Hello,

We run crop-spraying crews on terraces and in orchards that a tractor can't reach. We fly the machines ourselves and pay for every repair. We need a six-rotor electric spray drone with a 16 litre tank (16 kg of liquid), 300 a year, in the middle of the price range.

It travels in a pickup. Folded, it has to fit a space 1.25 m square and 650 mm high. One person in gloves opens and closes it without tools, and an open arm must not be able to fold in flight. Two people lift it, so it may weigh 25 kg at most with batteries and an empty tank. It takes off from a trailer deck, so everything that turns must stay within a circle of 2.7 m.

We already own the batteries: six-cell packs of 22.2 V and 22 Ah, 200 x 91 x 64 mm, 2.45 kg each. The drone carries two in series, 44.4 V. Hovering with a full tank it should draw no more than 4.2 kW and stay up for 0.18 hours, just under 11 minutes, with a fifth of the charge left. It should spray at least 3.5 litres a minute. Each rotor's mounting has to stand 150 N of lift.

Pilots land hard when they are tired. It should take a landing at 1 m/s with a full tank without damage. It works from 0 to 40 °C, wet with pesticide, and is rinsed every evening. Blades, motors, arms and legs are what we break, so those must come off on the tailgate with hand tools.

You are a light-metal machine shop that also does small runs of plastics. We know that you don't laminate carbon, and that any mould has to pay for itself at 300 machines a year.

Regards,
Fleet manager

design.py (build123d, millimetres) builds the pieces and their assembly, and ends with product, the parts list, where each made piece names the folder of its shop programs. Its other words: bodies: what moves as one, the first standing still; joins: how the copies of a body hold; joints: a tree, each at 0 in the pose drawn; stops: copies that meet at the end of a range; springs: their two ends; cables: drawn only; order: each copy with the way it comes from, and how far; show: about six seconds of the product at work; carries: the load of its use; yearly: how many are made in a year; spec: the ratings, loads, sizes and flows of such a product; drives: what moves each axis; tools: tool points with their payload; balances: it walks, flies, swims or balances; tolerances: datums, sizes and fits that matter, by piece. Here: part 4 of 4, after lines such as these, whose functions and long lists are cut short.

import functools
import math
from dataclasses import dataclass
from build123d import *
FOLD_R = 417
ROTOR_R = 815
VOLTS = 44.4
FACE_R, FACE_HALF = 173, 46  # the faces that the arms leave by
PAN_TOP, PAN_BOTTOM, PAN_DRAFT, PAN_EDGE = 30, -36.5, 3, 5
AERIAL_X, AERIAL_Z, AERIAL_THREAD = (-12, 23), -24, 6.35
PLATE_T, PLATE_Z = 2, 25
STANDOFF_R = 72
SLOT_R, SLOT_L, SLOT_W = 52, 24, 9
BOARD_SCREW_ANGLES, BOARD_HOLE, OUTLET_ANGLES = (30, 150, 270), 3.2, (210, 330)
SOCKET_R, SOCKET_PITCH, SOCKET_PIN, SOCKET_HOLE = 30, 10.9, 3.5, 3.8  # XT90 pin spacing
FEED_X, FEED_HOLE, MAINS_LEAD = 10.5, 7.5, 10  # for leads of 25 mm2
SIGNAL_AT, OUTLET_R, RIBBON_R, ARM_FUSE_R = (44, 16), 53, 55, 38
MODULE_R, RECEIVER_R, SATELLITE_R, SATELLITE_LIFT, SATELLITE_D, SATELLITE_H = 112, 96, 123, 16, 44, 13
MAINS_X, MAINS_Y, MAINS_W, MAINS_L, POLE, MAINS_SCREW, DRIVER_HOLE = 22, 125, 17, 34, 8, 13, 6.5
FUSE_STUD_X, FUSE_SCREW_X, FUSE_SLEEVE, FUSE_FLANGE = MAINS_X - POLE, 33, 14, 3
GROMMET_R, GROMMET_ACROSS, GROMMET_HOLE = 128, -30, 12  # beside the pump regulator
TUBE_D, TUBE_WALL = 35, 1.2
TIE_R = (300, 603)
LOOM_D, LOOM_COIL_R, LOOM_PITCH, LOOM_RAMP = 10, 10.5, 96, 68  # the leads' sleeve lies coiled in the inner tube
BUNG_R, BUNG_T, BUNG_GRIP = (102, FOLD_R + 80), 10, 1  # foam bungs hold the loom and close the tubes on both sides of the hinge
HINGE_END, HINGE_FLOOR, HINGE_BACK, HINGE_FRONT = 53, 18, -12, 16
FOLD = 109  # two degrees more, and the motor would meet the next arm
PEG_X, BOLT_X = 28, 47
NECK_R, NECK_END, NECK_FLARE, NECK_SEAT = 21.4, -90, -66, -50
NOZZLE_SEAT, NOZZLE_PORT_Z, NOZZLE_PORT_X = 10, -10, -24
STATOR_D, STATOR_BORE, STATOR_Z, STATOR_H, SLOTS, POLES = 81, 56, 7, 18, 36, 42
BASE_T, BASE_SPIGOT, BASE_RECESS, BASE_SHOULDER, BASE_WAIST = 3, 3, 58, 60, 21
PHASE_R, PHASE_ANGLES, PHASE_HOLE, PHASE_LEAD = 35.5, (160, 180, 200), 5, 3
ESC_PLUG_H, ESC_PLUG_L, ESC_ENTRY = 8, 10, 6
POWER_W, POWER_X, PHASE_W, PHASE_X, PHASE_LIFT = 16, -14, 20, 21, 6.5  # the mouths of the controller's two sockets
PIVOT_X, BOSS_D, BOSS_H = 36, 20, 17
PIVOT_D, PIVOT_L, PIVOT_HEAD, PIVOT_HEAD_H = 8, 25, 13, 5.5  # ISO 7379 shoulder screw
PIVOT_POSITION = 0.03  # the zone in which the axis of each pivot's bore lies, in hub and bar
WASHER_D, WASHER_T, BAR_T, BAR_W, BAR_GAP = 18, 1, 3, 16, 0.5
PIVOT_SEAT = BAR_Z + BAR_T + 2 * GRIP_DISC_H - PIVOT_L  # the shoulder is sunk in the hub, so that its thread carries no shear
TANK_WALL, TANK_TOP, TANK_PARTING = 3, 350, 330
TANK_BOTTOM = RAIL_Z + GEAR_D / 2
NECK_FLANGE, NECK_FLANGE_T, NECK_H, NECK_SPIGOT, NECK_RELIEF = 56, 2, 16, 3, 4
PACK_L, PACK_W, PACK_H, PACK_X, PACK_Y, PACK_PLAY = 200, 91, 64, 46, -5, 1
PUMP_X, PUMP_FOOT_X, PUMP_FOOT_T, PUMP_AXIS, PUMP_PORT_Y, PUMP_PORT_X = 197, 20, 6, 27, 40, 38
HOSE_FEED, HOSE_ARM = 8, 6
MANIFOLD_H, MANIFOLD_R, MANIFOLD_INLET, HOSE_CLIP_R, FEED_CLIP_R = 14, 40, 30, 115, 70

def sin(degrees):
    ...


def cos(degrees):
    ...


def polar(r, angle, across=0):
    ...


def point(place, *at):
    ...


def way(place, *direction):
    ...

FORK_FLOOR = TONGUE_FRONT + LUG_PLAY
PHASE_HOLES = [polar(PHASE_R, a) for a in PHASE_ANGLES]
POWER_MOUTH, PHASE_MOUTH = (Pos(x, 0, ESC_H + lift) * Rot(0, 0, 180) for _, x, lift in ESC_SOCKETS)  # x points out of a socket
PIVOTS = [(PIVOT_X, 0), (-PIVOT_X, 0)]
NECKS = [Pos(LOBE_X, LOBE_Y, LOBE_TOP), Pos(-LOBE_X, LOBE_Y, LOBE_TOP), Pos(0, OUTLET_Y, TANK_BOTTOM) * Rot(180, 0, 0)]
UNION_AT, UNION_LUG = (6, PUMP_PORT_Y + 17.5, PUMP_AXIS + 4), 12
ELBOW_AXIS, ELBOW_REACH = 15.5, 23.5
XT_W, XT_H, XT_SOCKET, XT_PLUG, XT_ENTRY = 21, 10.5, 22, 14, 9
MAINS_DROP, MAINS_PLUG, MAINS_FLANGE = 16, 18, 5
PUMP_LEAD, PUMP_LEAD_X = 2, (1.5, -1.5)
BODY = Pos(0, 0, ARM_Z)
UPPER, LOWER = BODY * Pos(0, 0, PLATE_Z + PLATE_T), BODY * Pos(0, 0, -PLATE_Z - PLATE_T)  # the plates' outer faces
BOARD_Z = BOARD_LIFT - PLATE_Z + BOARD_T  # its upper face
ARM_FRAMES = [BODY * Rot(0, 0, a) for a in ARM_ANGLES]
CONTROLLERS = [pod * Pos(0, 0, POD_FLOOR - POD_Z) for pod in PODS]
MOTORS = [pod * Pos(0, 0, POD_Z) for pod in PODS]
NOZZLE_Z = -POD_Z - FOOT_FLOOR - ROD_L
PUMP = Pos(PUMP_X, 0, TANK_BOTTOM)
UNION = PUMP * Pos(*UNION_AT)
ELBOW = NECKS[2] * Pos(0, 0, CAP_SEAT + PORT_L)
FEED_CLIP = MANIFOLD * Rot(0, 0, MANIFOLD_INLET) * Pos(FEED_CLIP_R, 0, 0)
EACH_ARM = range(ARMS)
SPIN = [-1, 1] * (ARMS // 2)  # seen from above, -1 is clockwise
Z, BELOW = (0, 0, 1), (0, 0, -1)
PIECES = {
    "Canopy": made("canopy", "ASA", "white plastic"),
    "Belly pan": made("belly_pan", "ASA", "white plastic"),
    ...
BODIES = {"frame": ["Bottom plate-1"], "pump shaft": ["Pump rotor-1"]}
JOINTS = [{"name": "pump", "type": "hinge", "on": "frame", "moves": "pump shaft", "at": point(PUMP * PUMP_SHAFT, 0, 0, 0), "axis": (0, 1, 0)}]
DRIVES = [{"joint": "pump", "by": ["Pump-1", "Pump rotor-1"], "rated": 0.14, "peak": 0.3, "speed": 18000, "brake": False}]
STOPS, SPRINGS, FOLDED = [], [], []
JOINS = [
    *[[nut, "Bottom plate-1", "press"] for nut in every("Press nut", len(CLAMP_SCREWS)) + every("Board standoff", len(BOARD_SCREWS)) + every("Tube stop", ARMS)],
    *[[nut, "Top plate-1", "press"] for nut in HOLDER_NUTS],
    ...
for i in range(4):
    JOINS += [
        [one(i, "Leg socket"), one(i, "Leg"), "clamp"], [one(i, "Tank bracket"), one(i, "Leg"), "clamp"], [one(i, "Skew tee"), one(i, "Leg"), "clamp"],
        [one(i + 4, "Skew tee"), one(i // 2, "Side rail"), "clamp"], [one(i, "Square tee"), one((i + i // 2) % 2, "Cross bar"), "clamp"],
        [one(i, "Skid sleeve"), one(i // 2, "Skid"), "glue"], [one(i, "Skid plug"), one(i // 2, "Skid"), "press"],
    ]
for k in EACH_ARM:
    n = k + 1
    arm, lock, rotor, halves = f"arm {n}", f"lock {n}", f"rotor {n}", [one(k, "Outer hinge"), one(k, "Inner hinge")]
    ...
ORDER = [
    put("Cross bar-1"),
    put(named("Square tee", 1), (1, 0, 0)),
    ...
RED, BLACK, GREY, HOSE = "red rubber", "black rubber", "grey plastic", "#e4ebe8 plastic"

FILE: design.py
def run(body, place, *points):
    """Points of a cable, each x, y, z and its heading, in a frame."""
    return [[body, point(place, *p[:3]), way(place, *Vector(p[3:]).normalized())] for p in points]


def cable(d, finish, *runs):
    return {"d": d, "finish": finish, "through": sum(runs, [])}


def coil(x, start=BUNG_R[0] + BUNG_T, end=FOLD_R - PEG_X):
    """The loom's middle in the inner tube: a coil that opens from the bung and closes toward the hinge. A fold draws it out, and it springs back."""
    r = LOOM_COIL_R * sin(90 * min(1, min(x - start, end - x) / LOOM_RAMP)) ** 2
    return Vector(x, *polar(r, 360 * (x - start) / LOOM_PITCH))


def loom(k, r=0, turn=0):
    """The loom from bung to pod, or a lead that is twisted round its middle at that radius."""
    start, end, steps = BUNG_R[0] + BUNG_T, FOLD_R - PEG_X, 12
    coiled = [start + (end - start) * i / steps for i in range(1, steps)]
    inner = [(BUNG_R[0], 0, 0, 1, 0, 0), *[(*coil(x), *(coil(x + 1) - coil(x - 1))) for x in coiled], (FOLD_R - HINGE_FLOOR, 0, 0, 1, 0, 0)]
    outer = [(FOLD_R + FORK_FLOOR, 0, -1, 1, 0, 0), (FOLD_R + BOLT_X, 0, -8, 1, 0, 0), *[(BUNG_R[1] + (ROTOR_R + NECK_SEAT - BUNG_R[1]) * i / 8, 0, 0, 1, 0, 0) for i in range(9)]]
    points = [(*(Vector(p[:3]) + Vector(0, *polar(r, turn - 90 * i))), *p[3:]) for i, p in enumerate(inner + outer)]
    return run("frame", ARM_FRAMES[k], *points[: len(inner)]) + run(f"arm {k + 1}", ARM_FRAMES[k], *points[len(inner) :])


def arm_cables(k):
    arm, frame, esc = f"arm {k + 1}", ARM_FRAMES[k], CONTROLLERS[k]
    hose_z, tied = PAN_BOTTOM - MANIFOLD_H / 2, -(TUBE_D + HOSE_ARM) / 2 - 0.2

    def into_plug(y, z=0):
        return run(arm, esc * POWER_MOUTH, (ESC_PLUG_L, y, ESC_PLUG_H / 2 + z, -1, 0, 0))

    return [
        cable(LOOM_D, "black fabric", loom(k)),
        *[
            cable(4.2, colour, run("frame", frame, (SOCKET_R + XT_SOCKET + XT_PLUG, side * SOCKET_PITCH / 2, BOARD_Z + XT_H / 2, 1, 0, 0)), loom(k, 2.1, 90 - 90 * side), into_plug(-3.6 * side))
            for colour, side in ((RED, -1), (BLACK, 1))
        ],
        cable(2.5, GREY, run("frame", frame, (*SIGNAL_AT, BOARD_Z, 0, 0, 1), (60, 9, 0, 2, -1, 0)), loom(k, 2.7, 90), into_plug(0, 2)),
        *[
            cable(
                PHASE_LEAD, colour, run(arm, esc * PHASE_MOUTH, (ESC_PLUG_L, pole, ESC_PLUG_H / 2, 1, 0, 0), (PHASE_X - x - 10, -y, ESC_PLUG_H / 2 - 0.5, 1, 0, 0)),
                run(arm, MOTORS[k], *[(x, y, z, 0, 0, 1) for z in (-BASE_SPIGOT - 1, STATOR_Z - 2.5)]),
            )
            for colour, pole, (x, y) in zip((RED, "yellow rubber", "blue rubber"), (-6.5, 0, 6.5), PHASE_HOLES)
        ],
        cable(
            HOSE_ARM, HOSE,
            run("frame", frame, (MANIFOLD_R, 0, hose_z, 1, 0, 0), (FACE_R - 10, 0, hose_z, 1, 0, 0), (TIE_R[0], 0, tied, 1, 0, 0)),
            run("frame", frame, (FOLD_R - 30, 6, -50, 3, 0.3, -1)),
            run(arm, frame, (FOLD_R + 45, 6, -50, 3, -0.3, 1), (TIE_R[1], 0, tied, 1, 0, 0)),
            run(arm, frame, (ROTOR_R - 110, 0, tied - 4, 1, 0, 0), (ROTOR_R - 62, 0, -75, 0, 0, -1), (ROTOR_R + NOZZLE_PORT_X, 0, NOZZLE_Z + NOZZLE_PORT_Z, 1, 0, 0)),
        ),
    ]


TOP = PLATE_Z + PLATE_T
CONTROL_Z = TOP + PLATE_T + 9
PUMP_Z = TANK_BOTTOM + PUMP_AXIS
PLUG_END = -MAINS_DROP - MAINS_PLUG
MAINS_BEND = 3 * MAINS_LEAD
SWERVE = 37  # a pack's leads bend this far sideways, and then into its end
REGULATOR = BODY * Rot(0, 0, OUTLET_ANGLES[1])


def pack_lead(side, pole):
    """Both packs are wired alike: plus leaves on the +x side, and goes to the plug's +x pole."""
    x, drop = side * MAINS_X + pole, MAINS_BEND * sin(SWERVE)
    return run(
        "frame", LOWER, (x, MAINS_Y, PLUG_END, 0, 0, -1), (x + side * MAINS_BEND * (1 - cos(SWERVE)), MAINS_Y, PLUG_END - drop, side * sin(SWERVE), 0, -cos(SWERVE)),
        (side * PACK_X + pole, PACK_Y + PACK_L / 2, PLUG_END - drop - MAINS_BEND * cos(SWERVE), 0, -1, 0),
    )


def board_feed(side):
    """From a socket's outer pole to the board: plus from the +x socket, minus from the -x one."""
    z = BOARD_Z + MAINS_BEND
    return run(
        "frame", BODY, (side * (MAINS_X + POLE), MAINS_Y, 3 - PLATE_Z, 0, 0, 1), (side * 15.5, 96, z - 2, -side, -2, 0.1), (side * FEED_X, STANDOFF_R, z, 0, -1, 0),
        (side * FEED_X, MAINS_BEND, z, 0, -1, 0), (side * FEED_X, 0, BOARD_Z, 0, 0, -1),
    )


CABLES = [
    *[lead for k in EACH_ARM for lead in arm_cables(k)],
    *[cable(MAINS_LEAD, colour, pack_lead(side, pole)) for side in (1, -1) for colour, pole in ((RED, POLE), (BLACK, -POLE))],
    *[  # the fuse joins the inner poles: minus of the +x socket to plus of the -x one
        cable(MAINS_LEAD, "blue rubber", run("frame", BODY, *[(x, MAINS_Y, z, 0, 0, 1) for z in (3 - PLATE_Z, TOP + 3)])) for x in (FUSE_STUD_X, -FUSE_STUD_X)
    ],
    cable(MAINS_LEAD, RED, board_feed(1)),
    cable(MAINS_LEAD, BLACK, board_feed(-1)),
    cable(4, GREY, run("frame", BODY, (0, RIBBON_R, BOARD_Z, 0, 0, 1), (0, SLOT_R, TOP - 3, 0, 0, 1), (0, 36, CONTROL_Z + 1, 0, -1, 0), (0, 21, CONTROL_Z, 0, -1, 0))),
    *[
        cable(2, colour, run("frame", BODY * Rot(0, 0, OUTLET_ANGLES[0]), (OUTLET_R, y, BOARD_Z, 0, 0, 1), (SLOT_R, y, TOP, 0, 0, 1), (SLOT_R + 14, y, TOP + 12, 1, 0, 0), (MODULE_R - 11, 5.5 + y / 2, TOP + 6, 1, 0, 0)))
        for colour, y in ((RED, 2.5), (BLACK, -2.5))
    ],
    cable(2.5, GREY, run("frame", BODY * Rot(0, 0, OUTLET_ANGLES[0]), (MODULE_R - 11, -5.5, TOP + 6, -1, 0, 0)), run("frame", BODY, (-55, 10, CONTROL_Z, 0, 1, 0), (-36, 38, CONTROL_Z, 1, 0, 0), (-22, 21, CONTROL_Z, 0, -1, 0))),
    cable(2.5, BLACK, run(
        "frame", BODY, (0, SATELLITE_D / 2 - SATELLITE_R, TOP + SATELLITE_LIFT + 3, 0, 1, 0), (-44, -20, CONTROL_Z + 8, 0, 1, 0), (-32, 47, CONTROL_Z + 4, 1, 0, 0), (-11, 21, CONTROL_Z, 0, -1, 0),
    )),
    *[
        cable(2, colour, run("frame", BODY, (5.5 + s, 10 - RECEIVER_R, TOP + 6, 0, 1, 0), (35 + s, -45 - s, CONTROL_Z, 1, 1, 0), (46 + s, 15, CONTROL_Z, 0, 1, 0), (34, 37 + s, CONTROL_Z, -1, 0, 0), (22 - s, 21, CONTROL_Z, 0, -1, 0)))
        for colour, s in ((GREY, 1.2), (BLACK, -1.2))
    ],
    *[
        cable(1.2, BLACK, run("frame", BODY, (x * 0.7, -RECEIVER_R - 13, TOP + 7, 0, -1, 0), (x, -153, TOP - 4, 0, 0, -1), (x, -146, AERIAL_Z + 14, 0, 0.5, -1), (x, -143, AERIAL_Z + 6, 0, 0, -1), (x, -150, AERIAL_Z + 0.3, 0, -1, 0)))
        for x in AERIAL_X
    ],
    *[
        cable(2, colour, run("frame", REGULATOR, (OUTLET_R, y, BOARD_Z, 0, 0, 1), (SLOT_R, y, TOP, 0, 0, 1), (SLOT_R + 14, y, TOP + 12, 1, 0, 0), (MODULE_R - 20.5, y / 2 - 5.5, TOP + 12, 1, 0, 0)))
        for colour, y in ((RED, 2.5), (BLACK, -2.5))
    ],
    cable(2.5, GREY, run("frame", REGULATOR, (MODULE_R - 20.5, 5.5, TOP + 12, -1, 0, 0)), run("frame", BODY, (58, 0, CONTROL_Z + 4, 0, 1, 0), (34, 47, CONTROL_Z + 2, -1, 0, 0), (11, 21, CONTROL_Z, 0, -1, 0))),
    *[
        cable(
            PUMP_LEAD, colour, run("frame", REGULATOR * Pos(GROMMET_R + y, 0), (0, -17, TOP + 16, 0, -1, 0), *[(0, GROMMET_ACROSS, z, 0, 0, -1) for z in (TOP + 3, PAN_BOTTOM - 4)]),
            run("frame", Pos(0, y), (138, -100, 392, 3, -0.4, -2), (173, -108, 325, 0, 0, -1), (PUMP_X, -112, PUMP_Z + 45, 0, 0, -1)), run("frame", PUMP, (4 * y, -85, PUMP_AXIS + 12, 0, 1, 0)),
        )
        for colour, y in zip(("yellow rubber", BLACK), PUMP_LEAD_X)
    ],
    cable(HOSE_FEED, HOSE, run("frame", ELBOW, (ELBOW_REACH, 0, ELBOW_AXIS, 1, 0, 0)), run("frame", PUMP, (-95, 52, -8, 2, -0.5, 3), (-PUMP_PORT_X, PUMP_PORT_Y, PUMP_AXIS, 1, 0, 0))),
    cable(
        HOSE_FEED, HOSE, run("frame", PUMP, (PUMP_PORT_X, PUMP_PORT_Y, PUMP_AXIS, 1, 0, 0), (67, 10, PUMP_AXIS + 10, 0, -3, 1), (36, -22, PUMP_AXIS + 34, -2, 0, 1), (UNION_AT[0], 15, PUMP_AXIS + 54, 0, 1, 0.1)),
        run("frame", UNION, (0, 0, 21, 0, 0, -1)),
    ),
    cable(
        HOSE_FEED, HOSE, run("frame", UNION, (0, 21, 0, 0, 1, 0), (-8, 50, 36, -1, 0, 4)), run("frame", Pos(), (173, 100, 325, 0, 0, 1), (140, 92, 405, -1, -0.3, 1.3)),
        run("frame", FEED_CLIP, *[(x, 0, -MANIFOLD_H / 2, -1, 0, 0) for x in (6, MANIFOLD_R - FEED_CLIP_R)]),
    ),
]


def spun(turns):
    return {**{f"rotor {k + 1}": SPIN[k] * 360 * turns for k in EACH_ARM}, "pump": 360 * turns}


product = {
    "name": "Six-rotor crop spraying drone, 16 litres",
    "yearly": 300,
    "pieces": PIECES,
    "bodies": BODIES,
    "joins": JOINS,
    "joints": JOINTS,
    "stops": STOPS,
    "springs": SPRINGS,
    "drives": DRIVES,
    "tools": [{"on": "Tank-1", "at": (0, 0, (TANK_TOP + TANK_BOTTOM) / 2), "payload_kg": 16}],  # the payload is the liquid in the tank
    "balances": True,
    # Rail 44.4 V: two like 6S 22 Ah packs in series, 101 A in hover at 22.8 kg dry and 200 A at the controllers' limit, through two keyed 200 A plugs and 25 mm2 leads to the power board.
    #   Both sockets have plus on their +x pole, so either pack fits either. The link between their inner poles runs through the 200 A fuse.
    #   The leads bear 200 A for good (75 K warmer).
    #   Rotors 1 to 6: a 50 A fuse and an XT90 socket on the board, two twisted 12 AWG leads in a braided sleeve and an XT60 plug to the 80 A controller in each mount (set to take at most 33 A from the packs),
    #   and three phase leads on a plug to its stator.
    #   Each controller's throttle lead runs to a header on the board, and an eight-way lead joins these to the flight controller. No encoders, no brakes.
    # Rail 5 V, 3 A: the power module, on a fused outlet of the board, feeds the flight controller, which feeds the receiver and the satellite unit.
    #   The satellite unit's compass stands opposite the battery sockets, 250 mm from their loop; the arm sockets' poles are set so that their field opposes that loop's.
    # Rail 12 V, 6 A: the pump regulator, on the other fused outlet, feeds the pump (5 A); one lead carries its command and its dry-run signal.
    # Stop: the radio's motor cut, or a lost throttle signal, stops every controller; pulling either battery plug makes everything dead.
    # Liquid: outlet elbow, 8 mm hose, pump, union, manifold, six 6 mm hoses, nozzles: 4 l/min at 3.7 bar. Drip stops shut the nozzles at rest; breathers let air into the tank.
    # The hoses and the looms' sleeves are listed with the cables
    "cables": CABLES,
    "order": ORDER,
    "tolerances": {  # both blade pivots pass through the bar and into the hub with little play
        name: {"features": [{"at": (*at, z), "d": PIVOT_D, "size": "H7", "position": PIVOT_POSITION} for at in PIVOTS]} for name, z in (("Hub bar", BAR_T / 2), ("Prop hub", (PIVOT_SEAT + BOSS_H) / 2))
    },
    "show": [
        {"move": spun(5), "seconds": 3.5, "steady": True},
        {"move": {joint: value for stowed in FOLDED for joint, value in stowed.items()}, "seconds": 1.2},
        {"move": {f"fold {k + 1}": FOLD for k in EACH_ARM}, "seconds": 1.8},
    ],
    "carries": [{"on": ["Tank-1"], "newtons": 160}],
    "spec": {
        "grams": 21000,  # an estimate: dry, with batteries
        "volts": VOLTS,
        "watts": 4200,
        "run_hours": 0.18,
        "flows": [{"of": "water", "bar": 0.03, "in": point(NECKS[0], 0, 0, NECK_H / 2), "out": point(ELBOW, ELBOW_REACH - 2, 0, ELBOW_AXIS), "bore": 5}],
        "loads": [{"on": "Motor mount-1", "newtons": 150, "way": Z}],
    },
}
